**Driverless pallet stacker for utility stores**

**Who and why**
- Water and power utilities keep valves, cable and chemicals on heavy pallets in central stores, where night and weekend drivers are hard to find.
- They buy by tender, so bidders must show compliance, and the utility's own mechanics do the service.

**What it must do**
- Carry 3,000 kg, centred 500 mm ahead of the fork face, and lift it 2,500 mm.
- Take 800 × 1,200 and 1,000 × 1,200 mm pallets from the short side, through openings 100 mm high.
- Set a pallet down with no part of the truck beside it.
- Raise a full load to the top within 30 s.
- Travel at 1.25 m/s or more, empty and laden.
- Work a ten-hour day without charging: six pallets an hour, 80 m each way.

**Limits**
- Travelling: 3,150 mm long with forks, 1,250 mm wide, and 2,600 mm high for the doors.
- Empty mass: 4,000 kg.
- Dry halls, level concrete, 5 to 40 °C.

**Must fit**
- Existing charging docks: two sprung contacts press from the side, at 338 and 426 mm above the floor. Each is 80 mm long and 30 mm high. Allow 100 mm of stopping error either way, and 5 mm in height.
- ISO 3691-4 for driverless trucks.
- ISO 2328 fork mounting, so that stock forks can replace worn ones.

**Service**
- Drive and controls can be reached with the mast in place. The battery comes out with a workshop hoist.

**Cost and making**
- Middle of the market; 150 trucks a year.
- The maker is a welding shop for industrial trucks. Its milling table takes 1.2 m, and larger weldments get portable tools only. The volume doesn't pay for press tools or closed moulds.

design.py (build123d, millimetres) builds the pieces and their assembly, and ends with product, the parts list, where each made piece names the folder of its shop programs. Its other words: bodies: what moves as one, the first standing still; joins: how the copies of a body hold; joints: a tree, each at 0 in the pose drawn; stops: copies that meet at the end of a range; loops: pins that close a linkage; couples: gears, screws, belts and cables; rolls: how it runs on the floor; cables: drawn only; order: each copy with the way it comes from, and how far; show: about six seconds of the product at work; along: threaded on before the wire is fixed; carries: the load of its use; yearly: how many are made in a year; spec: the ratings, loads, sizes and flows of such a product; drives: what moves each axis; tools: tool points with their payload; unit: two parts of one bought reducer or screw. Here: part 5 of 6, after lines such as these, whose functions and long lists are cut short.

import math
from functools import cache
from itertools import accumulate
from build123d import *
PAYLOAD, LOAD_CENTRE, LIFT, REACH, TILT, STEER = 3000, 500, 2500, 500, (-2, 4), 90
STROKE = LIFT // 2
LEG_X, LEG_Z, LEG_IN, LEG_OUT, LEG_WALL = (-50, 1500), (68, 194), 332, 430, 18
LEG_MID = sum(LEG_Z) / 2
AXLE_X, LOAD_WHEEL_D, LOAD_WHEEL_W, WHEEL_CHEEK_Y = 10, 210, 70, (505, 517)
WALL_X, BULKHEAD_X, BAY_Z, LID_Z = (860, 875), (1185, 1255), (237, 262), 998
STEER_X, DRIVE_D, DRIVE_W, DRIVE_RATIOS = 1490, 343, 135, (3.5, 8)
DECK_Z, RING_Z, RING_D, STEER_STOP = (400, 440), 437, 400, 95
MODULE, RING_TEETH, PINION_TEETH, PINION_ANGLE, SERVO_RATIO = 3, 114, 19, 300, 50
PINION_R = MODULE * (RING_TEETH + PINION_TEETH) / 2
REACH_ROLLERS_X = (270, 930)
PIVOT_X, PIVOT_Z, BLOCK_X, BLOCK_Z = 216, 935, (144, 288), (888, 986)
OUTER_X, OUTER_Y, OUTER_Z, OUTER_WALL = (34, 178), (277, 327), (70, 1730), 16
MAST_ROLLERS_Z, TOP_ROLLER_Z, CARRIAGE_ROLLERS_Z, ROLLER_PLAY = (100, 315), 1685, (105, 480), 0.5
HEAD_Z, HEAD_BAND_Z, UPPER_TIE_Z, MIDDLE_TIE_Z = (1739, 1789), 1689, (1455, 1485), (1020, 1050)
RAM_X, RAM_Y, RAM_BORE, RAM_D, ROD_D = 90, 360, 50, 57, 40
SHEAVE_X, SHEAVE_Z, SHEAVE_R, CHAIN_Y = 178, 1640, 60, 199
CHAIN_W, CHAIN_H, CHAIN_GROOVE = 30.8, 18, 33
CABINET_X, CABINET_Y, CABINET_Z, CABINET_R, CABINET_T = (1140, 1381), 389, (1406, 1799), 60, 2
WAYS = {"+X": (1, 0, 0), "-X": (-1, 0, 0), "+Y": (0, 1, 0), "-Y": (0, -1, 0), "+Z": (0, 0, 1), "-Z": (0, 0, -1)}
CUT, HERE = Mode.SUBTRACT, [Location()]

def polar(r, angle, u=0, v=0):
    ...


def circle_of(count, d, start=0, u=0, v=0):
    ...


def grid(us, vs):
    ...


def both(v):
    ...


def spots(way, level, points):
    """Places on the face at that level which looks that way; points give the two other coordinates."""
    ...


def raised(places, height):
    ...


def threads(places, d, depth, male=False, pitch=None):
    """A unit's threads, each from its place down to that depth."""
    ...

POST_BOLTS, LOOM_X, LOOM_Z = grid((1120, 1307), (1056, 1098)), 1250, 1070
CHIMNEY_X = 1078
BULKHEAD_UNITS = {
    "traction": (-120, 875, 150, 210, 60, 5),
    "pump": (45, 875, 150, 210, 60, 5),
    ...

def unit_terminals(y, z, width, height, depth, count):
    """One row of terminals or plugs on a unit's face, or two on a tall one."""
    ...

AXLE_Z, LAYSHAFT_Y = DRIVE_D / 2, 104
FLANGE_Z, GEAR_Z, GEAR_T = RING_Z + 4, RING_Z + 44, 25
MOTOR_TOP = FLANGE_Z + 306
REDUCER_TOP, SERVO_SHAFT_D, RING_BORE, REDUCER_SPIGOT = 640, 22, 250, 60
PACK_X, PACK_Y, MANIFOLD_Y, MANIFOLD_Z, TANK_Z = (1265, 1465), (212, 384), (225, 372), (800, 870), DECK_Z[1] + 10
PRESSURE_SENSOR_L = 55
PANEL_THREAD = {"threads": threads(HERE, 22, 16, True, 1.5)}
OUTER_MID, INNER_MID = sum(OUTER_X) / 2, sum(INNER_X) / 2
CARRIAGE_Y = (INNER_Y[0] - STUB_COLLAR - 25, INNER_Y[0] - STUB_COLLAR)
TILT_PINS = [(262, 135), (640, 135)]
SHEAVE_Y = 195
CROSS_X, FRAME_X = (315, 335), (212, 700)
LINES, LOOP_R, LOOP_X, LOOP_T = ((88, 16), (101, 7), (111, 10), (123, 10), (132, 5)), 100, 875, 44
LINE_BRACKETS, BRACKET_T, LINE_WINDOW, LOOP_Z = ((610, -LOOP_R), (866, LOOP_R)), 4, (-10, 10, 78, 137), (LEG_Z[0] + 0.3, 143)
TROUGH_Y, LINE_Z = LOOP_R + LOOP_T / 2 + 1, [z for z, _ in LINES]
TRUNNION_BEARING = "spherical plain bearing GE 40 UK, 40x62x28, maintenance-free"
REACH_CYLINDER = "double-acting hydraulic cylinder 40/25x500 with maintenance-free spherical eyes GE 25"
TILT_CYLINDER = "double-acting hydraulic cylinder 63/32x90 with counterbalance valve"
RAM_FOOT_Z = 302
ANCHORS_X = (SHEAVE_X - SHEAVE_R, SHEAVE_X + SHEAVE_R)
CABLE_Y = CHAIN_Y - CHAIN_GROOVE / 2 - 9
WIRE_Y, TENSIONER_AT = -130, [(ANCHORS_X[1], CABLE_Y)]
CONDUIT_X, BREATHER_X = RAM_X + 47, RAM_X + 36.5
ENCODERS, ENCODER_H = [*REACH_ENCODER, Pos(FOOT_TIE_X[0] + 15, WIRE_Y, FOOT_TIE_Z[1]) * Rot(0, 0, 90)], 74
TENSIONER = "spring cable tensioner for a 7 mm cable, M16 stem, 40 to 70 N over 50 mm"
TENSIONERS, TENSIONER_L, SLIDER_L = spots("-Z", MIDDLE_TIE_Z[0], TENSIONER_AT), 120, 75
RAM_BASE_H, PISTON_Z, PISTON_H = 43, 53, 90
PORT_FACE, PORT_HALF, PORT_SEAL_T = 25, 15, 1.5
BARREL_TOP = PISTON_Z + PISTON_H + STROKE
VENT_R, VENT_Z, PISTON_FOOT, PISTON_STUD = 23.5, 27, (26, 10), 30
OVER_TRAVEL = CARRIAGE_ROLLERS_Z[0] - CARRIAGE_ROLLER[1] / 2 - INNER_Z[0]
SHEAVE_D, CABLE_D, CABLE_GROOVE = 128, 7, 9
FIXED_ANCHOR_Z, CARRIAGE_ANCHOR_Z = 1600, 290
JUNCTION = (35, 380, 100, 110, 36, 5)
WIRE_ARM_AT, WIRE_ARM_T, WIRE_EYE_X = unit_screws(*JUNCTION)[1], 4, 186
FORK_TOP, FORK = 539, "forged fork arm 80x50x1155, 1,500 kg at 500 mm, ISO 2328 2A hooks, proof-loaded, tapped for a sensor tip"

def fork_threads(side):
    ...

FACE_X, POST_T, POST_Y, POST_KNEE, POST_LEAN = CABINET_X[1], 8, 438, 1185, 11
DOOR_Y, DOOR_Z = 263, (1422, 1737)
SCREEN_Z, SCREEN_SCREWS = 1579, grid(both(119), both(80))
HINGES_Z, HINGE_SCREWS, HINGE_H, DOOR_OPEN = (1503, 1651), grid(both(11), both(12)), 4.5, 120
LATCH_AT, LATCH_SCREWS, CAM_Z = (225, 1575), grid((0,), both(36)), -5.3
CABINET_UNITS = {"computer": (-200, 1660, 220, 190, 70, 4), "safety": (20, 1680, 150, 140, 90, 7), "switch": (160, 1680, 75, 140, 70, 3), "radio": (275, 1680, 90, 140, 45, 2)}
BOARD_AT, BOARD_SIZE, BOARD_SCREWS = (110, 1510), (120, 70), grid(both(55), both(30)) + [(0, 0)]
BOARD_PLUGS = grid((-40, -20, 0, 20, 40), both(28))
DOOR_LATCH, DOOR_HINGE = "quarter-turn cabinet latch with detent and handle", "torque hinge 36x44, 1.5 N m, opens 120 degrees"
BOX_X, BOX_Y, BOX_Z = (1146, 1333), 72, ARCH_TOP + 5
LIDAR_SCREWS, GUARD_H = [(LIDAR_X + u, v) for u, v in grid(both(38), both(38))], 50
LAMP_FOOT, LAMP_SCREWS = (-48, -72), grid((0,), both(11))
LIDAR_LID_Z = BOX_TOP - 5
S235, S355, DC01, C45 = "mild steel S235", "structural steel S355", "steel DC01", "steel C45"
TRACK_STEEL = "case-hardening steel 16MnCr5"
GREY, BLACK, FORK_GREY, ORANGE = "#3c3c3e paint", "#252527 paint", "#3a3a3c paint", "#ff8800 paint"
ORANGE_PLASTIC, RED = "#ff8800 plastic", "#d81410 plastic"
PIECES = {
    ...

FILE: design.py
    "Trunnion block": {"folder": "trunnion_block", "material": S355, "finish": BLACK},
    "Trunnion bush": {"bought": TRUNNION_BEARING, "finish": "blackened steel", "grams": 170},
    "Trunnion ball": {"bought": TRUNNION_BEARING, "finish": "blackened steel", "grams": 140},
    "Trunnion shim": {"bought": "shim pack DIN 988 40x50, picked to leave 0.2", "finish": "steel", "grams": 32},
    "Trunnion bolt": {"bought": "ISO4762 M16x130", "finish": "blackened steel"},
    "Reach barrel": {"bought": REACH_CYLINDER, "finish": "#1c1c1e paint", "grams": 4600},
    "Reach rod": {"bought": REACH_CYLINDER, "finish": "chrome", "grams": 3200},
    "Eye spacer": {"folder": "eye_spacer", "material": S355, "finish": "zinc steel"},
    "Eye bolt": {"bought": "ISO4017 M20x90", "finish": "blackened steel"},
    "Tilt barrel": {"bought": TILT_CYLINDER, "finish": "#1c1c1e paint", "grams": 4800},
    "Tilt rod": {"bought": TILT_CYLINDER, "finish": "chrome", "grams": 2400},
    "Far outer upright": {"folder": "far_outer_upright", "material": TRACK_STEEL, "finish": BLACK},
    "Near outer upright": {"folder": "near_outer_upright", "material": TRACK_STEEL, "finish": BLACK},
    "Foot tie": {"folder": "foot_tie", "material": S355, "finish": BLACK},
    "Mast lug": {"folder": "mast_lug", "material": S355, "finish": BLACK},
    "Middle tie": {"folder": "middle_tie", "material": S355, "finish": BLACK},
    "Upper tie": {"folder": "upper_tie", "material": S355, "finish": BLACK},
    "Far gusset": {"folder": "far_gusset", "material": S355, "finish": BLACK},
    "Near gusset": {"folder": "near_gusset", "material": S355, "finish": BLACK},
    "Trunnion plate": {"folder": "trunnion_plate", "material": S355, "finish": BLACK},
    "Trunnion pin": {"folder": "trunnion_pin", "material": S355, "finish": BLACK},
    "Ram seat": {"folder": "ram_seat", "material": S355, "finish": BLACK},
    "Seat knee": {"folder": "seat_knee", "material": S355, "finish": BLACK},
    "Ram saddle": {"folder": "ram_saddle", "material": S355, "finish": BLACK},
    "Ram strap": {"folder": "ram_strap", "material": S235, "finish": BLACK},
    "Ram strap screw": {"bought": "ISO4762 M6x10", "finish": "blackened steel"},
    "Cable guard": {"folder": "cable_guard", "material": S235, "finish": BLACK},
    "Guard plate": {"folder": "guard_plate", "material": S235, "finish": BLACK},
    "Cable guard screw": {"bought": "ISO7380 M6x18", "finish": "blackened steel"},
    "Tensioner housing": {"bought": TENSIONER, "finish": "blackened steel", "grams": 330, "threads": threads(HERE, 16, 20, True)},
    "Tensioner slider": {"bought": TENSIONER, "finish": "black plastic", "grams": 30},
    "Conduit": {"folder": "conduit", "material": S235, "finish": BLACK},
    "Encoder plate": {"folder": "encoder_plate", "material": S235, "finish": GREY},
    "Wire encoder": {"bought": "two-channel draw-wire encoder 3 m, CANopen Safety, 24 V 1.5 W", "finish": "#26282c plastic", "grams": 600},
    "Encoder screw": {"bought": "ISO4762 M5x12", "finish": "blackened steel"},
    "Tilt sensor": {"bought": "inclinometer, 0.05 degrees, CAN, 24 V 1 W", "finish": "#26282c plastic", "grams": 120},
    "Tilt sensor screw": {"bought": "ISO4762 M5x12", "finish": "blackened steel"},
    "Ram base": {"folder": "ram_base", "material": S355, "finish": BLACK},
    "Ram barrel": {"folder": "ram_barrel", "material": S355, "finish": BLACK},
    "Ram collar": {"folder": "ram_collar", "material": S355, "finish": BLACK, "threads": threads([Pos(0, 0, 25)], 54, 25, False, 1.5)},
    "Ram gland": {"folder": "ram_gland", "material": "ductile iron", "finish": "blackened steel", "threads": threads([Pos(0, 0, 21)], 54, 21, True, 1.5)},
    "Rod wiper": {"bought": "polyurethane rod wiper 40x45x4, with scraper lip", "finish": "#2860b0 rubber", "grams": 3, "material": "TPU"},
    "Rod guide": {"bought": "bronze-filled PTFE guide strip 1.5x15", "finish": "#806040 plastic", "grams": 8, "material": "PTFE", "flexible": True},
    "Piston": {"folder": "piston", "material": C45, "finish": "steel", "threads": threads([Pos(0, 0, PISTON_H + PISTON_STUD)], 20, PISTON_STUD - 5, True)},
    "Piston seal": {"bought": "polyurethane U-ring with back-up ring for a groove 50x40x8, 25 MPa", "finish": "#2860b0 rubber", "grams": 6, "material": "TPU"},
    "Guide strip": {"bought": "bronze-filled PTFE guide strip 1.5x9.7", "finish": "#806040 plastic", "grams": 6, "material": "PTFE", "flexible": True},
    "Ram rod": {"folder": "ram_rod", "material": C45, "finish": "chrome", "threads": threads([Rot(180, 0, 0)], 20, PISTON_STUD + 4)},
    "Rod sleeve": {"folder": "rod_sleeve", "material": S235, "finish": "blackened steel"},
    "Rod washer": {"bought": "large washer ISO 7093 M12", "finish": "blackened steel", "grams": 22},
    "Rod bolt": {"bought": "ISO4762 M12x75", "finish": "blackened steel"},
    "Port seal": {"bought": "bonded seal M16, 16.7x24x1.5, steel and NBR", "finish": "zinc steel", "grams": 3},
    "Ram elbow": {"bought": "banjo elbow M16x1.5 for 10 mm pipe, with hose-burst valve", "finish": "blackened steel", "grams": 180, "threads": threads(spots("+X", PORT_FACE, [(0, 0)]), 16, 11, True, 1.5)},
    "Pipe clip": {"bought": "double band clip 57 and 10 mm, 16x0.8 strip", "finish": "blackened steel", "grams": 25, "flexible": True},
    "Near lift pipe": {"folder": "near_lift_pipe", "material": S235, "finish": BLACK},
    "Far lift pipe": {"folder": "far_lift_pipe", "material": S235, "finish": BLACK},

    "Pipe tee": {"bought": "tee block for 10 mm pipe, with cutting rings and a hose nipple", "finish": "blackened steel", "grams": 380},
    "Pipe clamp": {"bought": "pipe clamp DIN 3015 for 10 mm", "finish": "black plastic", "grams": 30},
    "Pipe screw": {"bought": "ISO4762 M6x55", "finish": "blackened steel"},
    "Far inner upright": {"folder": "far_inner_upright", "material": TRACK_STEEL, "finish": BLACK},
    "Near inner upright": {"folder": "near_inner_upright", "material": TRACK_STEEL, "finish": BLACK},
    "Upright screw": {"bought": "ISO4762 M8x12", "finish": "blackened steel"},
    "Track bar": {"folder": "track_bar", "material": TRACK_STEEL, "finish": BLACK},
    "Inner tie": {"folder": "inner_tie", "material": S355, "finish": BLACK},
    "Stub pad": {"folder": "stub_pad", "material": S355, "finish": BLACK},
    "Mast shoe": {"folder": "mast_shoe", "material": S235, "finish": BLACK},
    "Shoe screw": {"bought": "ISO4762 M8x22", "finish": "blackened steel"},
    "Carriage stop": {"folder": "carriage_stop", "material": S355, "finish": BLACK},
    "Head plate": {"folder": "head_plate", "material": S355, "finish": BLACK},
    "Head band": {"folder": "head_band", "material": S355, "finish": BLACK},
    "Round hanger": {"folder": "round_hanger", "material": S355, "finish": BLACK},
    "Sheave hanger": {"folder": "sheave_hanger", "material": S355, "finish": BLACK},
    "Chain guard": {"folder": "chain_guard", "material": S235, "finish": BLACK},
    "Sheave": {"folder": "sheave", "material": C45, "finish": "blackened steel"},
    "Sheave bearing inner": {"bought": "sealed full-complement roller bearing NNF 5006, 30x55x34", "finish": "steel", "grams": 160},
    "Sheave bearing outer": {"bought": "sealed full-complement roller bearing NNF 5006, 30x55x34", "finish": "steel", "grams": 190},
    "Sheave spacer": {"folder": "sheave_spacer", "material": S235, "finish": "zinc steel"},
    "Fixed anchor": {"bought": "leaf chain anchor bolt M16x235 for BL644", "finish": "blackened steel", "grams": 460, "threads": threads([Pos(0, 0, -60)], 16, 175, True)},
    "Carriage anchor": {"bought": "leaf chain anchor bolt M16x140 for BL644", "finish": "blackened steel", "grams": 310, "threads": threads([Pos(0, 0, -40)], 16, 100, True)},
    "Anchor nut": {"bought": "ISO4032 M16", "finish": "blackened steel"},
    "Anchor jam nut": {"bought": "ISO4035 M16", "finish": "blackened steel"},
    "Hook plate": {"folder": "hook_plate", "material": S355, "finish": BLACK},
    "Carriage plate": {"folder": "carriage_plate", "material": S355, "finish": BLACK},
    "Carriage side": {"folder": "carriage_side", "material": S355, "finish": BLACK},
    "Chain lug": {"folder": "chain_lug", "material": S355, "finish": BLACK, "threads": threads([Pos(0, CABLE_Y, 15)], 12, 30, False, 1.5)},
    "Cable gland": {"bought": "cable gland M12x1.5 for 3 to 7 mm, with strain relief", "finish": "brass", "grams": 16, "threads": threads(HERE, 12, 8, True, 1.5)},
    "Wire arm": {"folder": "wire_arm", "material": S235, "finish": BLACK},
    "Wire arm screw": {"bought": "ISO4762 M5x12", "finish": "blackened steel"},
    "Junction box": {"bought": "sensor junction box 24 V, five M12 sockets, with CAN and Ethernet passed through", "finish": "#26282c plastic", "grams": 300},
    "Junction screw": {"bought": "ISO4762 M5x12", "finish": "blackened steel"},
    "Pallet camera": {"bought": "3D pallet camera, Ethernet, 24 V 8 W", "finish": "#26282c plastic", "grams": 420},
    "Pallet sensor": {"bought": "laser distance sensor 10 to 300 mm, for the pallet's arrival, 24 V 1 W", "finish": "#26282c plastic", "grams": 90},
    "Pallet camera screw": {"bought": "ISO4762 M5x12", "finish": "blackened steel"},
    "Far fork": {"bought": FORK + ", right hand", "material": "alloy steel 42CrMo4", "finish": FORK_GREY, "grams": 55400, "threads": fork_threads(1)},
    "Near fork": {"bought": FORK + ", left hand", "material": "alloy steel 42CrMo4", "finish": FORK_GREY, "grams": 55400, "threads": fork_threads(-1)},
    "Fork lock screw": {"bought": "ISO4017 M12x60", "finish": "blackened steel"},
    "Fork stop screw": {"bought": "ISO4762 M12x16", "finish": "blackened steel"},
    "Fork cable cover": {"folder": "fork_cable_cover", "material": "aluminium 6063-T6", "finish": FORK_GREY},
    "Cover screw": {"bought": "ISO7380 M4x16", "finish": "blackened steel"},
    "Fork tip": {"folder": "fork_tip", "material": S355, "finish": FORK_GREY},
    "Tip washer": {"bought": "ISO7089 M6", "finish": "blackened steel"},
    "Tip screw": {"bought": "ISO4762 M6x30", "finish": "blackened steel"},
    "Tip sensor": {"bought": "photoelectric sensor M12, 24 V", "finish": "#8a1410 plastic", "grams": 10},
    "Backrest foot": {"folder": "backrest_foot", "material": S235, "finish": BLACK},
    "Backrest hoop": {"folder": "backrest_hoop", "material": S235, "finish": BLACK},
    "Backrest rail": {"folder": "backrest_rail", "material": S235, "finish": BLACK},
    "Backrest bar": {"folder": "backrest_bar", "material": S235, "finish": BLACK},
    "Backrest bolt": {"bought": "ISO4762 M10x30", "finish": "blackened steel"},
    "Far post": {"folder": "far_post", "material": S355, "finish": GREY},
    "Near post": {"folder": "near_post", "material": S355, "finish": GREY},
    "Post block": {"folder": "post_block", "material": S235, "finish": GREY},
    "Post cap": {"folder": "post_cap", "material": S355, "finish": GREY},
    "Post bolt": {"bought": "ISO7380 M10x65", "finish": "blackened steel"},
    "Loom duct": {"folder": "loom_duct", "material": S235, "finish": BLACK},
    "Cabinet shell": {"folder": "cabinet_shell", "material": DC01, "finish": ORANGE},
    "Cabinet foot": {"folder": "cabinet_foot", "material": S235, "finish": ORANGE},
    "Cabinet bolt": {"bought": "ISO4762 M8x18", "finish": "blackened steel"},
    "Tower pad": {"folder": "tower_pad", "material": S235, "finish": ORANGE},
    "End wall": {"folder": "end_wall", "material": S235, "finish": ORANGE},
    "Door jamb": {"folder": "door_jamb", "material": DC01, "finish": ORANGE},
    "Far end frame": {"folder": "far_end_frame", "material": "aluminium 5052-H32", "finish": ORANGE},
    "Near end frame": {"folder": "near_end_frame", "material": "aluminium 5052-H32", "finish": ORANGE},
    "Far end panel": {"folder": "far_end_panel", "material": DC01, "finish": ORANGE},
    "Near end panel": {"folder": "near_end_panel", "material": DC01, "finish": ORANGE},
    "End screw": {"bought": "ISO7380 M5x40", "finish": "blackened steel"},
    "Speaker": {"bought": "voice alarm speaker 24 V 10 W", "finish": "#2c2c2e plastic", "grams": 450},
    "Speaker screw": {"bought": "ISO7380 M4x16", "finish": "blackened steel"},
    "Speaker nut": {"bought": "ISO10511 M4"},
    "Pendant socket": {"bought": "recessed pendant socket with screw cap, 24 V", "finish": "#202022 plastic", "grams": 140},
    "Socket screw": {"bought": "ISO4762 M4x8", "finish": "blackened steel"},
    "Door": {"folder": "door", "material": DC01, "finish": GREY},
    "Touchscreen": {"bought": "touchscreen 10 inch, 24 V 12 W", "finish": "#5a5a5c plastic", "grams": 950, "threads": threads(spots("-Z", 0, SCREEN_SCREWS), 4, 6)},
    "Touchscreen glass": {"bought": "touchscreen 10 inch, 24 V 12 W", "finish": "#d4d4d4 plastic", "grams": 110},
    "Latch housing": {"bought": DOOR_LATCH, "finish": "#c8c8ca paint", "grams": 80, "threads": threads(spots("-Z", 0, LATCH_SCREWS), 4, 6)},
    "Latch handle": {"bought": DOOR_LATCH, "finish": "#c8c8ca paint", "grams": 40, "threads": threads(spots("-Z", CAM_Z - 2.8, [(0, 0)]), 4, 9)},
    "Latch cam": {"bought": "ramped cam 42 mm for a quarter-turn latch", "finish": "zinc steel", "grams": 17},
    "Latch washer": {"bought": "ISO7089 M4"},
    "Latch cam screw": {"bought": "ISO4762 M4x8", "finish": "blackened steel"},
    "Door screw": {"bought": "ISO7380 M4x6", "finish": "blackened steel"},
    "Fixed hinge leaf": {"bought": DOOR_HINGE, "finish": "#2c2c2e paint", "grams": 26},
    "Moving hinge leaf": {"bought": DOOR_HINGE, "finish": "#2c2c2e paint", "grams": 19},
    "Hinge screw": {"bought": "ISO7380 M4x12", "finish": "blackened steel"},
    "Hinge nut": {"bought": "ISO10511 M4"},
    "Stop button body": {"bought": "emergency stop button 22 mm, two break contacts", "finish": "black plastic", "grams": 60, **PANEL_THREAD},
    "Stop button knob": {"bought": "emergency stop button 22 mm, two break contacts", "finish": RED, "grams": 15},
    "Cabinet key switch": {"bought": "key switch 22 mm, 24 V", "finish": "chrome", "grams": 60, **PANEL_THREAD},
    "White button": {"bought": "lit push button 22 mm, white, 24 V", "finish": "#d0d0d8 plastic", "grams": 40, **PANEL_THREAD},
    "Green button": {"bought": "lit push button 22 mm, green, 24 V", "finish": "#70e010 plastic", "grams": 40, **PANEL_THREAD},
    "Panel nut": {"bought": "panel nut M22x1.5", "finish": "black plastic", "grams": 4, "threads": threads([Pos(0, 0, 6)], 22, 6, False, 1.5)},
    "Back panel": {"folder": "back_panel", "material": S235, "finish": ORANGE},
    "Back screw": {"bought": "ISO7380 M5x14", "finish": "blackened steel"},
    "Computer": {"bought": "fanless navigation computer 24 V 45 W, CAN and Ethernet", "finish": "aluminium", "grams": 2400},
    "Safety controller": {"bought": "two-channel safety controller 24 V 6 W, with speed and direction monitor, CANopen Safety, 2 A safe outputs and contactor read-back", "finish": "#e8c010 plastic", "grams": 600},
    "Network switch": {"bought": "Ethernet switch, 8 ports, 24 V 5 W", "finish": "#2c4a78 paint", "grams": 450},
    "Radio": {"bought": "WLAN client 24 V 6 W", "finish": "#26282c plastic", "grams": 380},
    "Unit screw": {"bought": "ISO4762 M4x8", "finish": "blackened steel"},
    "Interface board": {"folder": "interface_board", "material": "FR4", "finish": "green plastic"},
    "Board spacer": {"bought": "hexagon spacer M3x10, male and female", "finish": "brass", "grams": 2, "threads": threads(HERE, 3, 4, True) + threads([Pos(0, 0, 10)], 3, 9)},
    "Board screw": {"bought": "ISO4762 M3x8", "finish": "blackened steel"},
    "Tower base": {"folder": "tower_base", "material": S235, "finish": BLACK},
    "Tower screw": {"bought": "ISO7380 M6x14", "finish": "blackened steel"},
    "Arch cheek": {"folder": "arch_cheek", "material": S235, "finish": BLACK},
    "Arch outer band": {"folder": "arch_outer_band", "material": S235, "finish": BLACK},
    "Arch inner band": {"folder": "arch_inner_band", "material": S235, "finish": BLACK},
    "Lidar box floor": {"folder": "lidar_box_floor", "material": S235, "finish": BLACK},
    "Lidar box": {"folder": "lidar_box", "material": DC01, "finish": BLACK},
    "Lidar box side": {"folder": "lidar_box_side", "material": DC01, "finish": BLACK},
    "Grommet": {"bought": "rubber grommet 14x3", "finish": "black rubber", "grams": 1},
    "Lidar box front": {"folder": "lidar_box_front", "material": DC01, "finish": BLACK},
    "Box pillar": {"bought": "hexagon spacer M5x170, male and female", "finish": "zinc steel", "grams": 70, "threads": threads(HERE, 5, 5, True) + threads([Pos(0, 0, LIDAR_LID_Z - BOX_Z)], 5, 15)},
    "Lidar lid": {"folder": "lidar_lid", "material": S235, "finish": BLACK},
    "Lidar": {"bought": "navigation lidar 360 degrees, 24 V 10 W, Ethernet", "finish": "#2a2a2c paint", "grams": 700, "threads": threads(spots("+Z", LIDAR_LID_Z, LIDAR_SCREWS), 5, 10)},
    "Lidar window": {"bought": "navigation lidar 360 degrees, 24 V 10 W, Ethernet", "finish": RED, "grams": 120},
    "Lidar screw": {"bought": "ISO7380 M5x12", "finish": "blackened steel"},
    "Lidar lid screw": {"bought": "ISO7380 M5x12", "finish": "blackened steel"},
    "Guard pillar": {"bought": "hexagon spacer M5x50, male and female", "finish": "blackened steel", "grams": 32, "threads": threads(HERE, 5, 5, True) + threads([Pos(0, 0, GUARD_H)], 5, 15)},
    "Lidar guard": {"folder": "lidar_guard", "material": S235, "finish": BLACK},
    "Guard screw": {"bought": "ISO7380 M5x12", "finish": "blackened steel"},
    "Side lamp arm": {"folder": "side_lamp_arm", "material": S235, "finish": BLACK},
    "Rear lamp arm": {"folder": "rear_lamp_arm", "material": S235, "finish": BLACK},
    "Spot lamp": {"bought": "LED warning spot lamp, oval, 24 V 10 W", "finish": "#2a2a2c paint", "grams": 650, "threads": threads(spots("-Z", LAMP_FOOT[1], [(LAMP_FOOT[0], y) for _, y in LAMP_SCREWS]), 6, 12)},
    "Lamp screw": {"bought": "ISO4762 M6x14", "finish": "blackened steel"},
    "Floor camera": {"bought": "3D obstacle camera, 24 V 5 W", "finish": "#2a2a2c paint", "grams": 160},
    "Floor camera screw": {"bought": "ISO4762 M4x10", "finish": "blackened steel"},
    "Beacon base": {"bought": "LED beacon, red, 24 V 6 W", "finish": "#d8d8da plastic", "grams": 180, "threads": threads(HERE, 20, 25, True, 1.5)},
    "Beacon dome": {"bought": "LED beacon, red, 24 V 6 W", "finish": RED, "grams": 150},
    "Beacon nut": {"bought": "thin nut ISO 8675 M20x1.5", "finish": "zinc steel", "grams": 35, "threads": threads([Pos(0, 0, 10)], 20, 10, False, 1.5)},
    "Antenna nut": {"bought": "ISO4035 M16"},
    "Arch grommet": {"bought": "rubber grommet 24x13", "finish": "black rubber", "grams": 3},
    "Antenna": {"bought": "WLAN rod antenna with foot plate, M16 stem", "finish": "#2a2a2c plastic", "grams": 110, "threads": threads(HERE, 16, 18, True)},
}

COUNTS = {
    "Hood hook": 2, "Hood buffer": 2, "Hood washer": 2, "Hood screw": 2, "Post nut": 8, "Side grommet": 2, "Leg channel": 2, "Leg cheek": 2,
    "Wheel cheek": 2, "Wheel bridge": 2, "Toe tab screw": 2, "Steering stop": 2, "Reach lug": 2, "Rear reach stop": 2, "Front reach stop": 2,
    "Reach stop screw": 4, "Skirt grommet": 2, "Skirt screw": 4, "Visor": 2, "Visor leg": 2, "Console lug": 2, "Load wheel": 2, "Wheel hub": 2,
    "Wheel spacer": 2, "Wheel axle": 2, "Hub cap": 2, "Axle screw": 2, "Hub cap screw": 4, "Counterweight slab": 2, "Side slab": 4, "Heel slab": 2,
    "Tie rod": 2, "Side rod": 2, "Tie rod washer": 4, "Tie rod nut": 4, "Battery screw": 4, "Lid screw": 3, "Charge box half": 2, "Charge spacer": 2,
    "Charge strip": 2, "Charge sleeve": 4, "Charge washer": 6, "Strip screw": 4, "Charge face screw": 2, "Bumper bolt": 6, "Scanner stand": 2,
    "Scanner fender": 2, "Scanner": 2, "Scanner window": 2, "Scanner screw": 4, "Stand screw": 4, "Slewing ring bolt": 8, "Wheel bolt": 6,
    "Ring gear bolt": 8, "Motor screw": 4, "Brake screw": 3, "Servo pillar": 3, "Pillar washer": 3, "Pillar bolt": 3, "Reducer screw": 4,
    "Servo screw": 4, "Angle sensor screw": 2, "Pack screw": 4, "Controller screw": 16, "Console screw": 4, "Fan screw": 2, "Fan nut": 2, "Gauge": 2,
    "Reach stub": 4, "Roller stub": 4, "Carriage stub": 4, "Side shim": 14, "Side pad": 14, "Reach roller": 4, "Mast roller": 4, "Carriage roller": 4,
    "Top stub": 2, "Stub screw": 2, "Top roller": 2, "Track bar": 2, "Upright screw": 2, "Chain guard": 2, "Wire arm screw": 2,
    "Pivot pin": 4, "End washer": 4, "End bolt": 4, "Reach rail": 2, "Reach cheek": 2, "Cheek root": 2, "Trunnion dowel": 4, "Line grommet": 2,
    "Chain guide": 2, "Tray screw": 8, "Frame lug": 2, "Trunnion block": 2, "Trunnion bush": 2, "Trunnion ball": 2, "Trunnion shim": 2,
    "Trunnion bolt": 4, "Reach barrel": 2, "Reach rod": 2, "Eye spacer": 8, "Eye bolt": 4, "Mast lug": 2, "Trunnion plate": 2, "Trunnion pin": 2,
    "Ram seat": 2, "Seat knee": 2, "Ram saddle": 2, "Ram strap": 2, "Ram strap screw": 4, "Guard plate": 2, "Cable guard screw": 2, "Conduit": 2,
    "Wire encoder": 2, "Encoder screw": 4, "Tilt sensor screw": 2, "Ram base": 2, "Ram barrel": 2, "Ram collar": 2, "Ram gland": 2, "Rod wiper": 2,
    "Rod guide": 2, "Piston": 2, "Piston seal": 2, "Guide strip": 4, "Ram rod": 2, "Rod sleeve": 2, "Rod washer": 2, "Rod bolt": 2, "Port seal": 2,
    "Ram elbow": 2, "Pipe clip": 2, "Pipe screw": 4, "Stub pad": 4, "Mast shoe": 2, "Shoe screw": 4, "Carriage stop": 2, "Sheave hanger": 3,
    "Sheave": 2, "Sheave bearing inner": 2, "Sheave bearing outer": 2, "Sheave spacer": 4, "Fixed anchor": 2, "Carriage anchor": 2, "Anchor nut": 8,
    "Anchor jam nut": 4, "Carriage side": 2, "Chain lug": 2, "Junction screw": 2, "Pallet camera screw": 4, "Fork lock screw": 2, "Fork stop screw": 2,
    "Fork cable cover": 4, "Cover screw": 16, "Fork tip": 2, "Tip washer": 4, "Tip screw": 4, "Tip sensor": 2, "Backrest foot": 2, "Backrest bar": 6,
    "Backrest bolt": 4, "Post block": 2, "Post cap": 2, "Post bolt": 8, "Cabinet foot": 2, "Cabinet bolt": 4, "End wall": 2, "End screw": 8,
    "Speaker screw": 4, "Speaker nut": 4, "Socket screw": 2, "Door screw": 6, "Fixed hinge leaf": 2, "Moving hinge leaf": 2, "Hinge screw": 8,
    "Hinge nut": 8, "White button": 2, "Panel nut": 7, "Back screw": 6, "Unit screw": 8, "Board spacer": 5, "Board screw": 5, "Tower screw": 4,
    "Arch cheek": 2, "Grommet": 3, "Box pillar": 4, "Lidar screw": 4, "Lidar lid screw": 4, "Guard pillar": 2, "Guard screw": 2, "Side lamp arm": 2,
    "Spot lamp": 3, "Lamp screw": 6, "Floor camera screw": 2, "Antenna nut": 2, "Arch grommet": 2, "Antenna": 2,
}


def copies(*names):
    """All copies of each piece named, or those numbered as in "Pin-1,3"."""
    found = []
    for name in names:
        piece, _, numbers = name.partition("-")
        found += [f"{piece}-{k}" for k in (numbers.split(",") if numbers else range(1, COUNTS.get(piece, 1) + 1))]
    return found


OUTER_UPRIGHTS = ("Near outer upright", "Far outer upright")
BODIES = {
    "chassis": [],
    "near wheel": copies("Load wheel-1", "Wheel hub-1"),
    "far wheel": copies("Load wheel-2", "Wheel hub-2"),
    "drive unit": copies(
        "Slewing ring inner", "Gearbox case", "Ring gear", "Ring gear bolt", "Traction stator", "Motor screw", "Brake", "Brake screw",
    ),
    "traction rotor": copies("Gearbox input", "Traction rotor", "Brake disc"),
    "layshaft": copies("Gearbox layshaft"),
    "drive wheel": copies("Gearbox output", "Drive wheel rim", "Drive tyre", "Wheel bolt"),
    "steering pinion": copies("Reducer output", "Steering pinion", "Pinion set screw"),
    "steering rotor": copies("Reducer sun gear", "Steering rotor"),
    "reach frame": copies(
        "Reach stub", "Reach roller", "Pivot pin-2", "End washer-2", "End bolt-2", "Reach rail", "Reach floor", "Reach cheek", "Cheek root",
        "Trunnion dowel", "Line grommet-1", "Frame line bracket", "Cross plate", "Frame lug", "Trunnion block", "Trunnion bush", "Trunnion bolt", "Reach rod",
        "Eye spacer-1,2,5,6", "Eye bolt-1,2", "Side shim-1,2,3,4", "Side pad-1,2,3,4",
    ),
    "loop": copies("Energy chain"),
    "inner mast": copies(
        "Roller stub", "Mast roller", "Pivot pin-3,4", "End washer-3,4", "End bolt-3,4", "Piston", "Piston seal", "Guide strip", "Ram rod", "Rod bolt",
        "Far inner upright", "Near inner upright", "Inner tie", "Mast shoe", "Shoe screw", "Carriage stop", "Head plate", "Head band", "Round hanger",
        "Sheave hanger", "Sheave bearing inner", "Sheave spacer", "Stub pad", "Side shim-5,6,7,8", "Side pad-5,6,7,8", "Rod sleeve", "Rod washer",
        "Track bar", "Upright screw", "Chain guard",
    ),
    "carriage": copies(
        "Carriage stub", "Carriage roller", "Carriage anchor", "Anchor nut-3,4,7,8", "Anchor jam nut-3,4", "Hook plate", "Carriage plate",
        "Carriage side", "Chain lug", "Junction box", "Junction screw", "Pallet camera", "Pallet camera screw", "Far fork", "Near fork", "Fork lock screw",
        "Fork cable cover", "Cover screw", "Fork tip", "Tip washer", "Tip screw", "Tip sensor", "Backrest foot", "Backrest hoop", "Backrest rail",
        "Backrest bar", "Backrest bolt", "Side shim-9,10,11,12", "Side pad-9,10,11,12", "Pallet sensor", "Fork stop screw", "Cable gland", "Wire arm",
        "Wire arm screw",
    ),
    "outer mast": copies(
        "Pivot pin-1", "End washer-1", "End bolt-1", *OUTER_UPRIGHTS, "Foot tie", "Mast lug", "Middle tie", "Upper tie", "Far gusset", "Near gusset",
        "Trunnion plate", "Trunnion pin", "Ram seat", "Ram strap", "Cable guard", "Cable guard screw", "Conduit", "Wire encoder-2", "Encoder screw-3,4",
        "Ram base", "Ram barrel", "Ram collar", "Ram gland", "Rod wiper", "Ram elbow", "Near lift pipe", "Far lift pipe", "Pipe tee", "Pipe clamp",
        "Pipe screw", "Fixed anchor", "Anchor nut-1,2,5,6", "Anchor jam nut-1,2", "Trunnion ball", "Trunnion shim", "Seat knee", "Top stub", "Stub screw",
        "Top roller", "Side shim-13,14", "Side pad-13,14", "Tilt sensor", "Tilt sensor screw", "Rod guide", "Port seal", "Pipe clip", "Ram saddle",
        "Ram strap screw", "Guard plate", "Tensioner housing", "Tensioner slider",
    ),
    "tilt barrel": copies("Tilt barrel"),
    "tilt rod": copies("Tilt rod"),
    "near sheave": copies("Sheave-1", "Sheave bearing outer-1"),
    "far sheave": copies("Sheave-2", "Sheave bearing outer-2"),
    "door": copies(
        "Door", "Touchscreen", "Touchscreen glass", "Latch housing", "Door screw", "Moving hinge leaf", "Hinge screw-3,4,7,8", "Hinge nut-3,4,7,8",
    ),
    "latch": copies("Latch handle", "Latch cam", "Latch washer", "Latch cam screw"),
}


def joined(kind, first, *others):
    return [[copies(first)[0], other, kind] for other in copies(*others)]


def each(kind, first, second):
    """Joins the copies of two pieces in pairs."""
    return [[a, b, kind] for a, b in zip(copies(first), copies(second))]


# Welds are MAG fillets, and each weldment is painted afterwards. Screws without a locknut, the glands and the pistons' studs take threadlocker.
JOINS = [
    *joined("weld", "Near side plate", "Leg channel-1", "Leg cheek-1", "Reach lug-1", "Near skirt", "Console lug-1", "Charge box half"),
    *joined("weld", "Far side plate", "Leg channel-2", "Leg cheek-2", "Reach lug-2", "Far skirt", "Console lug-2"),
    *[join for plate in ("Near side plate", "Far side plate") for join in joined("weld", plate, "Front wall", "Bay floor", "Bulkhead", "Drive deck")],
    *joined("weld", "Near side plate", "Post nut-1,2,3,4"), *joined("weld", "Far side plate", "Post nut-5,6,7,8"), *joined("weld", "Line tray", "Tray line bracket", "Chain guide"),
    *each("weld", "Leg channel", "Leg cheek"), *each("weld", "Leg channel", "Rear reach stop"), *each("weld", "Leg cheek", "Wheel bridge"), *each("weld", "Wheel cheek", "Wheel bridge"),
    *joined("weld", "Near wheel guard", "Leg cheek-1", "Wheel cheek-1"), *joined("weld", "Far wheel guard", "Leg cheek-2", "Wheel cheek-2"),
    *joined("weld", "Bay floor", "Front wall", "Bulkhead"), *joined("weld", "Rear slab", "Bulkhead", "Heel slab", "Encoder plate", "Reach lug"),
    *joined("weld", "Drive deck", "Bulkhead", "Rear slab", "Corner slab", "Near skirt stay", "Far skirt stay", "Steering stop"),
    *joined("weld", "Near skirt", "Near skirt stay", "Visor-1"), *joined("weld", "Far skirt", "Far skirt stay", "Visor-2"), *each("weld", "Visor", "Visor leg"),
    *joined("weld", "Shoulder", "Battery lid", "Shoulder end"), *joined("weld", "Console", "Console rim", "Console lip"), *each("weld", "Scanner stand", "Scanner fender"),
    *joined("weld", "Reach floor", "Reach rail", "Reach cheek", "Cross plate", "Cheek root", "Frame lug", "Frame line bracket"),
    *joined("weld", "Cross plate", "Reach cheek", "Cheek root"), *each("weld", "Reach cheek", "Cheek root"),
    *joined("weld", "Reach rail-1", "Reach stub-1,2"), *joined("weld", "Reach rail-2", "Reach stub-3,4"),
    *[join for tie in ("Foot tie", "Middle tie", "Upper tie") for join in joined("weld", tie, *OUTER_UPRIGHTS)],
    *joined("weld", "Near outer upright", "Trunnion plate-1", "Ram seat-1", "Seat knee-1", "Ram saddle-1", "Conduit-1", "Near gusset"),
    *joined("weld", "Far outer upright", "Trunnion plate-2", "Ram seat-2", "Seat knee-2", "Ram saddle-2", "Conduit-2", "Far gusset"),
    *joined("weld", "Upper tie", "Near gusset", "Far gusset"),
    *joined("weld", "Foot tie", "Mast lug"), *each("weld", "Trunnion plate", "Trunnion pin"), *each("weld", "Ram seat", "Seat knee"),
    *each("weld", "Ram barrel", "Ram base"), *each("weld", "Ram barrel", "Ram collar"),
    *joined("weld", "Near inner upright", "Inner tie", "Head plate", "Stub pad-1,3", "Roller stub-1,2", "Carriage stop-1", "Sheave hanger-1", "Track bar-1"),
    *joined("weld", "Far inner upright", "Inner tie", "Head plate", "Stub pad-2,4", "Roller stub-3,4", "Carriage stop-2", "Sheave hanger-2", "Track bar-2"),
    *each("weld", "Stub pad-1,3,2,4", "Roller stub"),
    *joined("weld", "Head plate", "Head band", "Sheave hanger", "Round hanger", "Chain guard", "Track bar"),
    *joined("weld", "Carriage plate", "Hook plate", "Carriage side"), *each("weld", "Carriage side", "Chain lug"),
    *joined("weld", "Carriage side-1", "Carriage stub-1,2"), *joined("weld", "Carriage side-2", "Carriage stub-3,4"),
    *joined("weld", "Backrest hoop", "Backrest bar", "Backrest rail", "Backrest foot"), *joined("weld", "Backrest rail", "Backrest bar", "Backrest foot"),
    *joined("weld", "Near post", "Post cap-1"), *joined("weld", "Far post", "Post cap-2", "Loom duct"),
    *joined("weld", "Cabinet shell", "Tower pad", "Door jamb", "Cabinet foot", "End wall"),
    *joined("weld", "Tower base", "Arch cheek"), *joined("weld", "Arch inner band", "Arch cheek"),
    *joined("weld", "Arch outer band", "Arch cheek", "Side lamp arm"), *joined("weld", "Lidar box floor", "Arch cheek", "Lidar box", "Lidar box side", "Lidar box front"),
    *joined("weld", "Lidar box", "Lidar box side", "Lidar box front", "Rear lamp arm"), *joined("weld", "Lidar box side", "Lidar box front"),
    *each("press", "Reach cheek-1,2,1,2", "Trunnion dowel"), *each("clamp", "Pipe clip", "Ram barrel"),
    *each("press", "Reach stub", "Reach roller"), *each("press", "Roller stub", "Mast roller"), *each("press", "Carriage stub", "Carriage roller"),
    *each("press", "Top stub", "Top roller"), *each("press", "Trunnion block", "Trunnion bush"), *each("press", "Sheave", "Sheave bearing outer"),
    *joined("crimp", "Near lift pipe", "Ram elbow-1", "Pipe tee"), *joined("crimp", "Far lift pipe", "Ram elbow-2", "Pipe tee"),
    *joined("glue", "Hood", "Hood hook"), *joined("glue", "Bumper plate", "Safety edge"), *each("glue", "Fork tip", "Tip sensor"), *joined("snap", "Console", "Gauge"),
]


def joint(name, kind, on, moves, at, axis, span=None, **more):
    return {"name": name, "type": kind, "on": on, "moves": moves, "at": list(at), "axis": list(WAYS[axis]), **({"range": list(span)} if span else {}), **more}


SERVO_AT = (*polar(PINION_R, PINION_ANGLE, STEER_X), GEAR_Z)
TILT_AT = [(x, 0, z) for x, z in TILT_PINS]
HINGE_PAIR, LATCH_PAIR = copies("Moving hinge leaf-1", "Fixed hinge leaf-1"), copies("Latch handle", "Latch housing")
JOINTS = [
    joint("steer", "hinge", "chassis", "drive unit", (STEER_X, 0, RING_Z + 22), "+Z", both(STEER)),
    joint("drive", "hinge", "drive unit", "drive wheel", (STEER_X, 0, AXLE_Z), "+Y"),
    joint("layshaft", "hinge", "drive unit", "layshaft", (STEER_X, LAYSHAFT_Y, 320), "+Z"),
    joint("traction rotor", "hinge", "drive unit", "traction rotor", (STEER_X, 0, FLANGE_Z), "+Z"),
    joint("steering pinion", "hinge", "chassis", "steering pinion", SERVO_AT, "+Z"),
    joint("steering rotor", "hinge", "chassis", "steering rotor", (*SERVO_AT[:2], REDUCER_TOP), "+Z"),
    joint("near wheel", "hinge", "chassis", "near wheel", (AXLE_X, -LEG_OUT - 40, LOAD_WHEEL_D / 2), "+Y"),
    joint("far wheel", "hinge", "chassis", "far wheel", (AXLE_X, LEG_OUT + 40, LOAD_WHEEL_D / 2), "+Y"),
    joint("reach", "slide", "chassis", "reach frame", (REACH_ROLLERS_X[0], 0, LEG_MID), "+X", (0, REACH)),
    joint("loop", "slide", "chassis", "loop", (LOOP_X, 0, LEG_Z[0]), "+X", lifts_off=True),
    joint("tilt", "hinge", "reach frame", "outer mast", (PIVOT_X, 0, PIVOT_Z), "+Y", TILT),
    joint("tilt barrel", "hinge", "reach frame", "tilt barrel", TILT_AT[1], "+Y"),
    joint("tilt rod", "slide", "tilt barrel", "tilt rod", TILT_AT[0], "-X"),
    joint("lift", "slide", "outer mast", "inner mast", (OUTER_MID, 0, MAST_ROLLERS_Z[1]), "+Z", (0, STROKE)),
    joint("carriage", "slide", "inner mast", "carriage", (INNER_MID, 0, CARRIAGE_ROLLERS_Z[1]), "+Z", (-OVER_TRAVEL, STROKE + OVER_TRAVEL)),
    joint("near sheave", "hinge", "inner mast", "near sheave", (SHEAVE_X, -SHEAVE_Y, SHEAVE_Z), "+Y"),
    joint("far sheave", "hinge", "inner mast", "far sheave", (SHEAVE_X, SHEAVE_Y, SHEAVE_Z), "+Y"),
    joint("door", "hinge", "chassis", "door", (FACE_X + HINGE_H, -DOOR_Y, HINGES_Z[0]), "-Z", (0, DOOR_OPEN), after={"latch": 90}, holds_by=HINGE_PAIR),
    joint("latch", "hinge", "door", "latch", (FACE_X, *LATCH_AT), "+X", (0, 90), holds_by=LATCH_PAIR),
]


def plug(unit, k, run):
    """The tip of a unit's terminal, and a corner so far in front of it."""
    if unit == "board":
        x, (y, z) = CABINET_X[0] + 12, (BOARD_AT[0] + BOARD_PLUGS[k][0], BOARD_AT[1] + BOARD_PLUGS[k][1])
    else:
        wall, sizes = (BULKHEAD_X[1], BULKHEAD_UNITS[unit]) if unit in BULKHEAD_UNITS else (CABINET_X[0], CABINET_UNITS[unit])
        x, (y, z) = wall + sizes[4] + 8, unit_terminals(*sizes)[k]
    return [(x, y, z), (x + run, y, z)]


def lead(d, finish, *route):
    """A cable or hose through plugs and corners, which are rounded to 3.3 diameters. A body's name ties the corners that follow to that body."""
    body, corners, through = "chassis", [], []
    for item in route:
        if isinstance(item, str):
            body = item
        else:
            corners += [(body, Vector(p)) for p in (item[:: -1 if corners else 1] if isinstance(item, list) else [item])]
    ways = [(b - a).normalized() for (_, a), (_, b) in zip(corners, corners[1:])]
    for (body, p), a, b in zip(corners, ways[:1] + ways, ways + ways[-1:]):
        back = 3.3 * d * math.tan(math.radians(a.get_angle(b)) / 2)
        for q, way in [(p - a * back, a), (p + b * back, b)] if back > 0.5 else [(p, b)]:
            if not through or math.dist(q, through[-1][1]) > 1:
                through.append([body, [round(v, 2) for v in q], [round(v, 4) for v in way]])
    return {"d": d, "finish": finish, "through": through}


def over_sheave(y, r):
    """Up the rear of a sheave, over it, and down its front."""
    return [["inner mast", [SHEAVE_X + r * c, y, SHEAVE_Z + r * s], [-s, 0, c]] for c, s in circle_of(8, 2)[:5]]


def chain(y):
    strand = lambda v: [["outer mast", [ANCHORS_X[1], v, FIXED_ANCHOR_Z + 10], [0, 0, 1]], *over_sheave(v, SHEAVE_R), ["carriage", [ANCHORS_X[0], v, CARRIAGE_ANCHOR_Z + 10], [0, 0, -1]]]
    return [{"d": CHAIN_W / 2, "finish": "blackened steel", "through": strand(y + v)} for v in both(CHAIN_W / 4)]


def reach_line(k, finish, before, after):
    """Line k of the energy chain: forward beside the trough, back into the fixed end, round the rolling bend, and on along the reach frame."""
    (z, d), ((moving, _), (fixed, _)), feed = LINES[k], LINE_BRACKETS, LOOP_R + 106
    line = lead(d, finish, *before, (1130, feed, z), (fixed - 60, feed, z), (fixed - 60, LOOP_R, z), (fixed, LOOP_R, z))
    line["through"] += [["loop", [LOOP_X + LOOP_R * s, LOOP_R * c, z], [c, -s, 0]] for c, s in circle_of(8, 2)[:5]]
    line["through"] += lead(d, finish, "reach frame", (moving, -LOOP_R, z), *after)["through"]
    return line


def chain_runs():
    """The side bands of the energy chain's two straight runs."""
    ends = zip(("reach frame", "chassis"), LINE_BRACKETS)
    bands = grid(both(LOOP_T / 2 - 3), (LOOP_Z[0] + 5, LOOP_Z[1] - 3))
    return [lead(6, "black plastic", body, (x, y + v, z), "loop", (LOOP_X, y + v, z)) for body, (x, y) in ends for v, z in bands]


def loom(slot):
    """Corners from under the console up the far post into the cabinet, in two rows of five."""
    x, v = LOOM_X + 8 * (slot // 2 - 2), 4.5 if slot % 2 else -4.5
    return (x, 190, LOOM_Z + v), (x, 416 - v, LOOM_Z + v), (x, 416 - v, 1202), (x, 368 - v, 1392), (x, 368 - v, 1450 - v), (x, 300, 1450 - v)


def draw_wire(first, start, second, end):
    """An encoder's wire, from its drum to where it is clipped."""
    way = list((Vector(end) - Vector(start)).normalized())
    return {"d": 1, "finish": "steel", "through": [[first, list(start), way], [second, list(end), way]]}


def breather(side):
    """Leads a gland's vent down beside the conduit, so that no dirt is drawn in above the piston. Its nipple is left out"""
    z, y, clear = RAM_FOOT_Z + BARREL_TOP + VENT_Z, side * (OUTER_Y[1] + 6), RAM_X + 53
    return lead(5, HOSE, "outer mast", (RAM_X + 32, side * RAM_Y, z), (clear, side * RAM_Y, z), (clear, side * RAM_Y, z - 28), (BREATHER_X, y, z - 56), (BREATHER_X, y, PIVOT_Z))


HOSE, RED_LEAD, BLACK_LEAD, GREY_LEAD = "black rubber", "#b01810 plastic", "#161618 plastic", "#303034 plastic"
WIRE_EXITS = [tuple(round(v, 1) for v in place.position) for place in raised(ENCODERS, ENCODER_H)]
JUNCTION_Y = CARRIAGE_Y[0] - JUNCTION[4] - 8
TENSIONER_END = MIDDLE_TIE_Z[0] - TENSIONER_L - SLIDER_L
MAST_SLACK = [(298, 138, 620), "outer mast", (268, 80, 690), (ANCHORS_X[1], CABLE_Y, TENSIONER_END - 60), (ANCHORS_X[1], CABLE_Y, SHEAVE_Z - 60)]
MAST_LEAD = reach_line(1, GREY_LEAD, [plug("hub", 7, 33), (1316, 50, 493), (1276, 101, 493), (1276, 136, 493), (1276, 138, 198)], [(560, -100, LINE_Z[1]), (510, -112, LINE_Z[1]), (395, -112, LINE_Z[1]), (330, -100, 186), (330, 90, 186), (298, 138, 186), *MAST_SLACK])
MAST_LEAD["through"] += over_sheave(CABLE_Y, SHEAVE_R) + lead(CABLE_D, GREY_LEAD, "carriage", (ANCHORS_X[0], CABLE_Y, 320), (ANCHORS_X[0], CABLE_Y, 155), (ANCHORS_X[0], 115, 155), (75, 115, 260), (75, 115, 380), (75, JUNCTION_Y, 380))["through"]

# Supply, with the routes of all cables and hoses:
# - 48 V, 400 A: battery (with a fuse of its own at its plug), emergency disconnect, main fuse and contactor feed the traction and pump controllers and
#   the steering fuse over 50 mm2. The charge strips reach the battery's own relay and 100 A fuse over 16 mm2.
# - Battery signal lead to the computer: CAN for state of charge, temperature and cut-off warning, and the charge relay's enable. The relay closes only
#   while the truck stands at the dock and the battery finds the charger's voltage on the strips. It opens before the truck may drive off.
# - 48 V key feed, 15 A fuse, 2.5 mm2: the console key switches the converter and the key inputs of all three controllers, through which they charge
#   their capacitors. The contactor closes only when all three report that they are charged.
# - 24 V, 16 A: from the converter. The interface board fuses it for computer (3 A of 5), safety controller with its outputs (0.9 A of 2), sensor
#   hub (1 A of 2), switch with radio and lidar (0.9 A of 2), and beacon and lamps (1.5 A of 3), which it switches. The fan hangs on the converter.
# - Traction controller, 350 A: traction motor (3 x 25 mm2, 300 A peak), brake and speed encoder (one lead), gauge.
# - Pump controller, 300 A: pump motor (3 x 25 mm2, 200 A peak), the valves for lift, lowering, reach and tilt (one lead), hour meter.
# - Steering controller, 70 A, behind a 50 A fuse on 10 mm2: servo, its brake and its encoder (one lead of 6 mm2, 60 A peak).
# - Safety controller: stop button, key, three buttons, and over the sensor trunk and hub both scanners, safety edge, angle sensor and, on CANopen
#   Safety, the reach encoder, the height encoder and the pressure sensor. It stops the truck on two monitored channels. One is a lead to the
#   safe-torque-off input of each controller, which also brings both tracks of the speed encoder back, and so speed and direction; that channel sets
#   the brakes and shuts the valves. The other drives the contactor's coil and reads its mirror contact.
# - Computer: screen, speaker, pendant socket, floor camera and battery; over the switch lidar, radio, safety controller and, through hub, mast lead and
#   junction box, the pallet camera; over CAN the three controllers and, through the hub, reach and height encoders, pressure and tilt sensors, and the
#   junction box with the pallet and fork-tip sensors.
# Limits that the safety controller keeps, after ISO 3691-4:
# - Forks first, where no scanner sees, the truck runs at 0.3 m/s at most; so it does either way with the mast out, the forks over 300, or the wheel
#   steered over 30 degrees. With 0.15 s to react it then stops in 0.11 m laden, and in 0.16 m with the load at the top, when the one braked
#   wheel bears under 7 kN and skids.
# - 1.44 m/s is allowed only hood first, with the mast in and the forks under 300. The brake's 9.8 kN then stops the laden truck in 0.7 m, 0.9 with the
#   time to react, inside a scanner field of 1.2 m.
# - Reach, tilt and lift move only while both scanners find a field of 1 m along each flank empty, so that nobody stands within reach of the gap
#   between reach frame and body.
# - Lifting ends at a height of 100 if the pressure passes 14.1 MPa (2,500 kg), or 18.2 (3,300 kg) if the order confirms a load centre within 500.
#   Lowering and travel stop if it falls under 1.1 MPa, or if the forks
#   do not follow the lowering valve: they have landed, and the chains are going slack.
CABLES = [
    *chain(-CHAIN_Y),
    *chain(CHAIN_Y),
    *chain_runs(),
    draw_wire("chassis", WIRE_EXITS[0], "reach frame", (FRAME_X[1], *WIRE_EXITS[0][1:])),
    draw_wire("outer mast", WIRE_EXITS[1], "carriage", (WIRE_EYE_X, WIRE_Y, WIRE_ARM_AT[1] - 15)),
    *[breather(side) for side in (-1, 1)],

    # Hoses: thermoplastic, SAE 100R18, 21 MPa. The largest may bend to R51; it rolls at R100 in the energy chain.
    reach_line(0, HOSE, [(1284, 211, 815), (1284, 157, 815), (1284, 157, 176)], [(445, -100, LINE_Z[0]), (358, -60, 178), (358, 95, 178), (300, 157, 178), (300, 157, 600), "outer mast", (270, 283, 880), (270, 283, MIDDLE_TIE_Z[1] - 20)]),  # lift
    lead(10, HOSE, (1332, 211, 815), (1332, 166, 815), (1315, 166, 461), (1315, 166, 201), (1315, 255, 88), (1401, 255, 88), (1401, 255, 131)),  # reach out
    lead(10, HOSE, (1308, 211, 815), (1308, 176, 815), (1302, 176, 459), (1302, 176, 91), (1220, 255, 91), (919, 255, 91), (919, 255, 131)),  # reach in
    lead(10, HOSE, (895, 255, 131), (895, 255, 94), (960, 278, 94), (1180, 278, 112), (1254, 278, 112), (1254, -278, 112), (1179, -278, 112), (960, -278, 90), (895, -255, 90), (895, -255, 131)),  # to the near cylinder
    lead(10, HOSE, (1425, 255, 131), (1425, 255, 81), (1331, 216, 81), (1268, 216, 124), (1268, -214, 124), (1268, -255, 94), (1425, -255, 94), (1425, -255, 131)),  # to the near cylinder
    reach_line(3, HOSE, [(1308, 211, 850), (1308, 146, 850), (1308, 146, 790), (1304, 146, 457), (1304, 146, 240), (1290, 128, 200), (1225, 150, 182)], [(580, -100, LINE_Z[3]), "tilt barrel", (500, -100, 135), (500, -62, 135)]),  # tilt back
    reach_line(2, HOSE, [(1284, 211, 850), (1284, 197, 850), (1284, 135, 850), (1291, 135, 460), (1285, 124, 200), (1215, 145, 160)], [(520, -100, LINE_Z[2]), "tilt barrel", (460, -100, 135), (460, -62, 135)]),  # tilt forward
    lead(18, BLACK_LEAD, plug("traction", 5, 76), (1399, -120, 1040), (1490, 0, 1040), (1490, 0, 960), "drive unit", (1490, 0, 907), (1391, 0, 794), (1391, 0, MOTOR_TOP - 20)),  # traction motor
    lead(18, BLACK_LEAD, plug("pump", 7, 62), (1385, 75, 1025), (1345, 198, 1025), (1345, 208, 1025)),  # pump motor
    lead(12, RED_LEAD, (1143, -333, 1012), (1343, -333, 1012), (1343, -130, 1009), (1278, -30, 1009), (1278, -30, 1062)),  # battery plus
    lead(12, RED_LEAD, (1278, 6, 1062), (1278, 6, 1029), (1373, 150, 986), (1373, 150, 720), plug("fuse", 2, 75)),  # to the fuse
    lead(12, RED_LEAD, plug("fuse", 0, 55), plug("contactor", 0, 40)),  # to the contactor
    lead(12, RED_LEAD, plug("contactor", 2, 50), plug("pump", 8, 40)),  # plus to the pump controller
    lead(12, RED_LEAD, plug("pump", 2, 40), plug("traction", 6, 40)),  # plus to the traction controller
    lead(12, BLACK_LEAD, (1143, -357, 1012), (1377, -357, 1012), (1377, -180, 1012), plug("traction", 1, 54)),  # battery minus
    lead(12, BLACK_LEAD, plug("traction", 7, 42), plug("pump", 3, 42)),  # minus to the pump controller
    lead(12, RED_LEAD, plug("traction", 0, 42), plug("branch", 0, 72)),  # to the steering fuse
    lead(7, RED_LEAD, plug("branch", 1, 45), plug("steering", 0, 30)),  # steering plus
    lead(7, BLACK_LEAD, plug("traction", 1, 26), (1349, -195, 800), plug("steering", 1, 41)),  # steering minus
    lead(10, BLACK_LEAD, plug("steering", 3, 82), (1390, -196, 821), (1550, -196, 821), (1550, -196, 770)),  # steering servo
    lead(8, RED_LEAD, (1130, -449.4, 426), (1130, -422.4, 426), (CHIMNEY_X, -422.4, 393), (CHIMNEY_X, -368, 393), (CHIMNEY_X, -368, 470), (1072, -385, 560), (1072, -385, 1012), (1072, -345, 1012)),  # charge plus
    lead(8, BLACK_LEAD, (1130, -449.4, 338), (1130, -422.4, 338), (CHIMNEY_X, -422.4, 378), (CHIMNEY_X, -347, 378), (CHIMNEY_X, -347, 470), (1056, -385, 590), (1056, -385, 1012), (1056, -345, 1012)),  # charge minus
    lead(7, GREY_LEAD, plug("traction", 9, 9), (1400, -60, 943), (1510, -60, 943), "drive unit", (1510, 0, 943), (1510, 0, 829), (1510, 0, MOTOR_TOP + 76)),  # brake and speed encoder
    lead(7, GREY_LEAD, plug("pump", 9, 9), (1450, 173, 900), (1450, 173, 838), (1450, 264, 838)),  # valves
    lead(5, RED_LEAD, plug("fuse", 1, 46), (1344, 87, 727), (1344, 87, 1037), (1279, 113, 1037), (1279, 113, 1087)),  # key switch
    lead(5, RED_LEAD, (1279, 105, 1087), (1279, 105, 1000), (1331, 0, 1000), plug("converter", 3, 23)),  # converter
    lead(5, RED_LEAD, plug("converter", 3, 45), plug("pump", 4, 30)),  # key feed
    lead(5, BLACK_LEAD, plug("steering", 4, 18), plug("converter", 0, 18)),  # converter minus
    # 24 V and signals in the body
    lead(7, GREY_LEAD, plug("converter", 1, 24), (1332, -40, 1020), (1242, 60, 1040), *loom(2), (1242, 150, 1454), plug("board", 8, 34)),  # to the cabinet
    lead(5, GREY_LEAD, plug("hub", 10, 62), (1345, 136, 552), (1345, 136, 1012), (1234, 100, 1030), *loom(0), (1228, 130, 1475), plug("board", 6, 50)),  # supply of the hub
    lead(5, GREY_LEAD, plug("contactor", 1, 17), (1330, 30, 781), (1330, 30, 1030), (1250, 130, 1052), *loom(4), (1275, 120, 1560), plug("safety", 12, 37)),  # contactor coil and read-back
    lead(5, GREY_LEAD, plug("pump", 6, 30), (1353, 100, 1025), (1258, 150, 1056), *loom(6), (1285, 100, 1560), plug("safety", 10, 47)),  # safe torque off
    lead(5, GREY_LEAD, plug("traction", 4, 22), (1345, -105, 1040), (1340, 50, 1052), (1258, 140, 1074), *loom(7), (1295, 80, 1560), plug("safety", 8, 57)),  # safe torque off
    lead(5, GREY_LEAD, plug("steering", 2, 62), (1370, -70, 700), (1370, -70, 1040), (1350, 60, 1060), (1266, 160, 1074), *loom(9), (1305, 60, 1560), plug("safety", 11, 67)),  # safe torque off
    lead(5, GREY_LEAD, plug("pump", 5, 38), (1361, 45, 1040), (1242, 110, 1074), *loom(3), (1267, -100, 1480), plug("computer", 2, 37)),  # CAN to the computer
    lead(5, GREY_LEAD, plug("hub", 8, 72), (1351, 121, 560), (1349, 146, 1045), (1234, 130, 1072), *loom(1), (1265, 209, 1527), plug("switch", 2, 24)),  # Ethernet of the pallet camera
    lead(7, GREY_LEAD, plug("hub", 9, 38), (1345, 160, 562), (1341, 166, 1058), (1250, 150, 1086), *loom(5), (1262, 40, 1540), plug("safety", 6, 39)),  # sensor trunk
    lead(5, GREY_LEAD, plug("pump", 0, 18), plug("traction", 8, 18)),  # CAN and key feed
    lead(5, GREY_LEAD, plug("traction", 2, 17), plug("steering", 5, 32)),  # CAN and key feed
    lead(5, GREY_LEAD, plug("steering", 5, 18), plug("hub", 3, 43)),  # CAN to the hub
    lead(4, GREY_LEAD, plug("converter", 2, 34), (1342, -6, 1033), (1200, 0, 1029), (1200, 64, 1040), (1200, 74, 1040)),  # fan
    lead(4, GREY_LEAD, plug("traction", 3, 39), (1362, -150, 1044), (1262, -115, 1044), (1262, -115, 1095)),  # gauge
    lead(4, GREY_LEAD, plug("pump", 1, 33), (1356, -15, 1090), (1300, 180, 1081), (1278, 225, 1081), (1278, 225, 1095)),  # hour meter
    lead(5, GREY_LEAD, plug("hub", 0, 22), (1305, -107, 506)),  # angle sensor
    lead(5, GREY_LEAD, plug("hub", 2, 72), (1355, -50, 590), (1385, 140, 590), (1398, 140, 835), (1398, MANIFOLD_Y[0] - PRESSURE_SENSOR_L, 835)),  # pressure sensor
    lead(5, GREY_LEAD, (1177, -314, 1010), (1222, -314, 1010), (1222, 100, 1010), (1278, 150, 1012), *loom(8), (1320, 230, 1450), (1320, -150, 1450), plug("computer", 5, 72)),  # battery's CAN and charge enable
    lead(6, GREY_LEAD, plug("hub", 1, 36), (1319, -122, 575), (1679, -122, 575), (1679, -315, 575), (1679, -315, 397), (1672, -315, 166), (1712.8, -315, 166), (1712.8, -366.8, 166), (1744.8, -398.8, 166)),  # near scanner
    lead(6, GREY_LEAD, plug("hub", 4, 19), (1400, 172, 575), (1675, 172, 575), (1675, 315, 575), (1675, 315, 166), (1737.8, 315, 166), (1737.8, 391.8, 166), (1744.8, 398.8, 166)),  # far scanner
    lead(5, GREY_LEAD, plug("hub", 6, 23), (1293, 171, 520), (1274, 171, 490), (1274, 171, 48), (1272, 316, 48), (1272, 504, 48)),  # safety edge
    lead(5, GREY_LEAD, plug("hub", 5, 41), (1324, 128, 540), (1304, 128, 500), (1304, 128, 190), (1260, 81, 190), (1260, -91, 190), (1260, -129, 190)),  # reach encoder
    reach_line(4, GREY_LEAD, [(1260, -150, 165), (1260, -150, 146), (1246, 136, 137), (1206, 170, 170)], [(590, -100, LINE_Z[4]), (550, -150, LINE_Z[4]), (263, -150, LINE_Z[4]), "outer mast", (258, WIRE_Y, 215), (238, WIRE_Y, 215)]),  # height encoder
    lead(5, GREY_LEAD, "outer mast", (203, WIRE_Y - 21, 235), (203, -240, 235), (203, -240, 210)),  # tilt sensor
    # Mast and forks
    MAST_LEAD,
    lead(5, GREY_LEAD, "carriage", (-5, JUNCTION_Y, 380), (-5, 125, 380), (-5, -24, 223), (-95, -24, 223), (-95, -24, 153)),  # pallet camera
    lead(4, GREY_LEAD, "carriage", (15, JUNCTION_Y, 380), (15, 125, 380), (15, 62, 200), (-88, 62, 200), (-88, 62, 141)),  # pallet sensor
    lead(3, GREY_LEAD, "carriage", (55, JUNCTION_Y, 380), (55, 135, 380), (55, -100, 230), (-90, -100, 230), (-90, -146.3, 150), (-90, -146.3, 33), (-1286, -146.3, 33), (-1285, -185, 33), (-1295, -185, 33)),  # fork tip
    lead(3, GREY_LEAD, "carriage", (35, JUNCTION_Y, 380), (35, 101, 380), (35, 101, 229), (-90, 101, 229), (-90, 146.3, 66), (-90, 146.3, 33), (-1286, 146.3, 33), (-1285, 185, 33), (-1295, 185, 33)),  # fork tip
    # Cabinet and tower
    lead(5, GREY_LEAD, plug("board", 0, 94), plug("computer", 6, 28)),
    lead(5, GREY_LEAD, plug("board", 1, 103), plug("safety", 4, 17)),
    lead(5, GREY_LEAD, plug("board", 9, 85), plug("switch", 4, 19)),
    lead(5, GREY_LEAD, plug("board", 3, 111), plug("safety", 2, 25)),
    lead(5, GREY_LEAD, plug("switch", 5, 17), plug("radio", 1, 42)),
    lead(5, GREY_LEAD, plug("switch", 1, 37), plug("safety", 13, 17)),
    lead(5, GREY_LEAD, plug("switch", 0, 83), (1301, -3, 1655), plug("computer", 7, 40)),
    # The screen's lead is clipped above the upper hinge and at the door's foot. Between them it hangs in a bow along the hinges, and twists as the door opens.
    lead(5, GREY_LEAD, plug("computer", 4, 35), (1320, -225, 1715), (1362, -242, 1715), (1362, -242, 1670), (1315, -212, 1580), "door", (1366, -236, 1490), (1366, -236, 1450), (1366, -150, 1450), (1325, -80, 1500), (1325, -80, 1580), (1345, -80, 1580)),
    lead(5, GREY_LEAD, plug("safety", 0, 28), (1300, -178, 1518), (1300, -322, 1518), (1333, -322, 1518)),  # stop button
    lead(4, GREY_LEAD, plug("safety", 1, 33), (1271, -199, 1705), (1271, -315, 1631), (1333, -315, 1631)),  # key
    lead(4, GREY_LEAD, plug("safety", 3, 65), (1303, 200, 1705), (1303, 333, 1495), (1333, 333, 1495)),  # button
    lead(4, GREY_LEAD, plug("safety", 5, 41), (1285, 200, 1705), (1320, 333, 1576), (1333, 333, 1576)),  # button
    lead(4, GREY_LEAD, plug("safety", 7, 10), (1312, 200, 1657), (1312, 333, 1657), (1333, 333, 1657)),  # button
    lead(4, GREY_LEAD, plug("computer", 1, 39), (1257, -282.5, 1651), (1228, -375, 1651), (1228, -381, 1651)),  # speaker
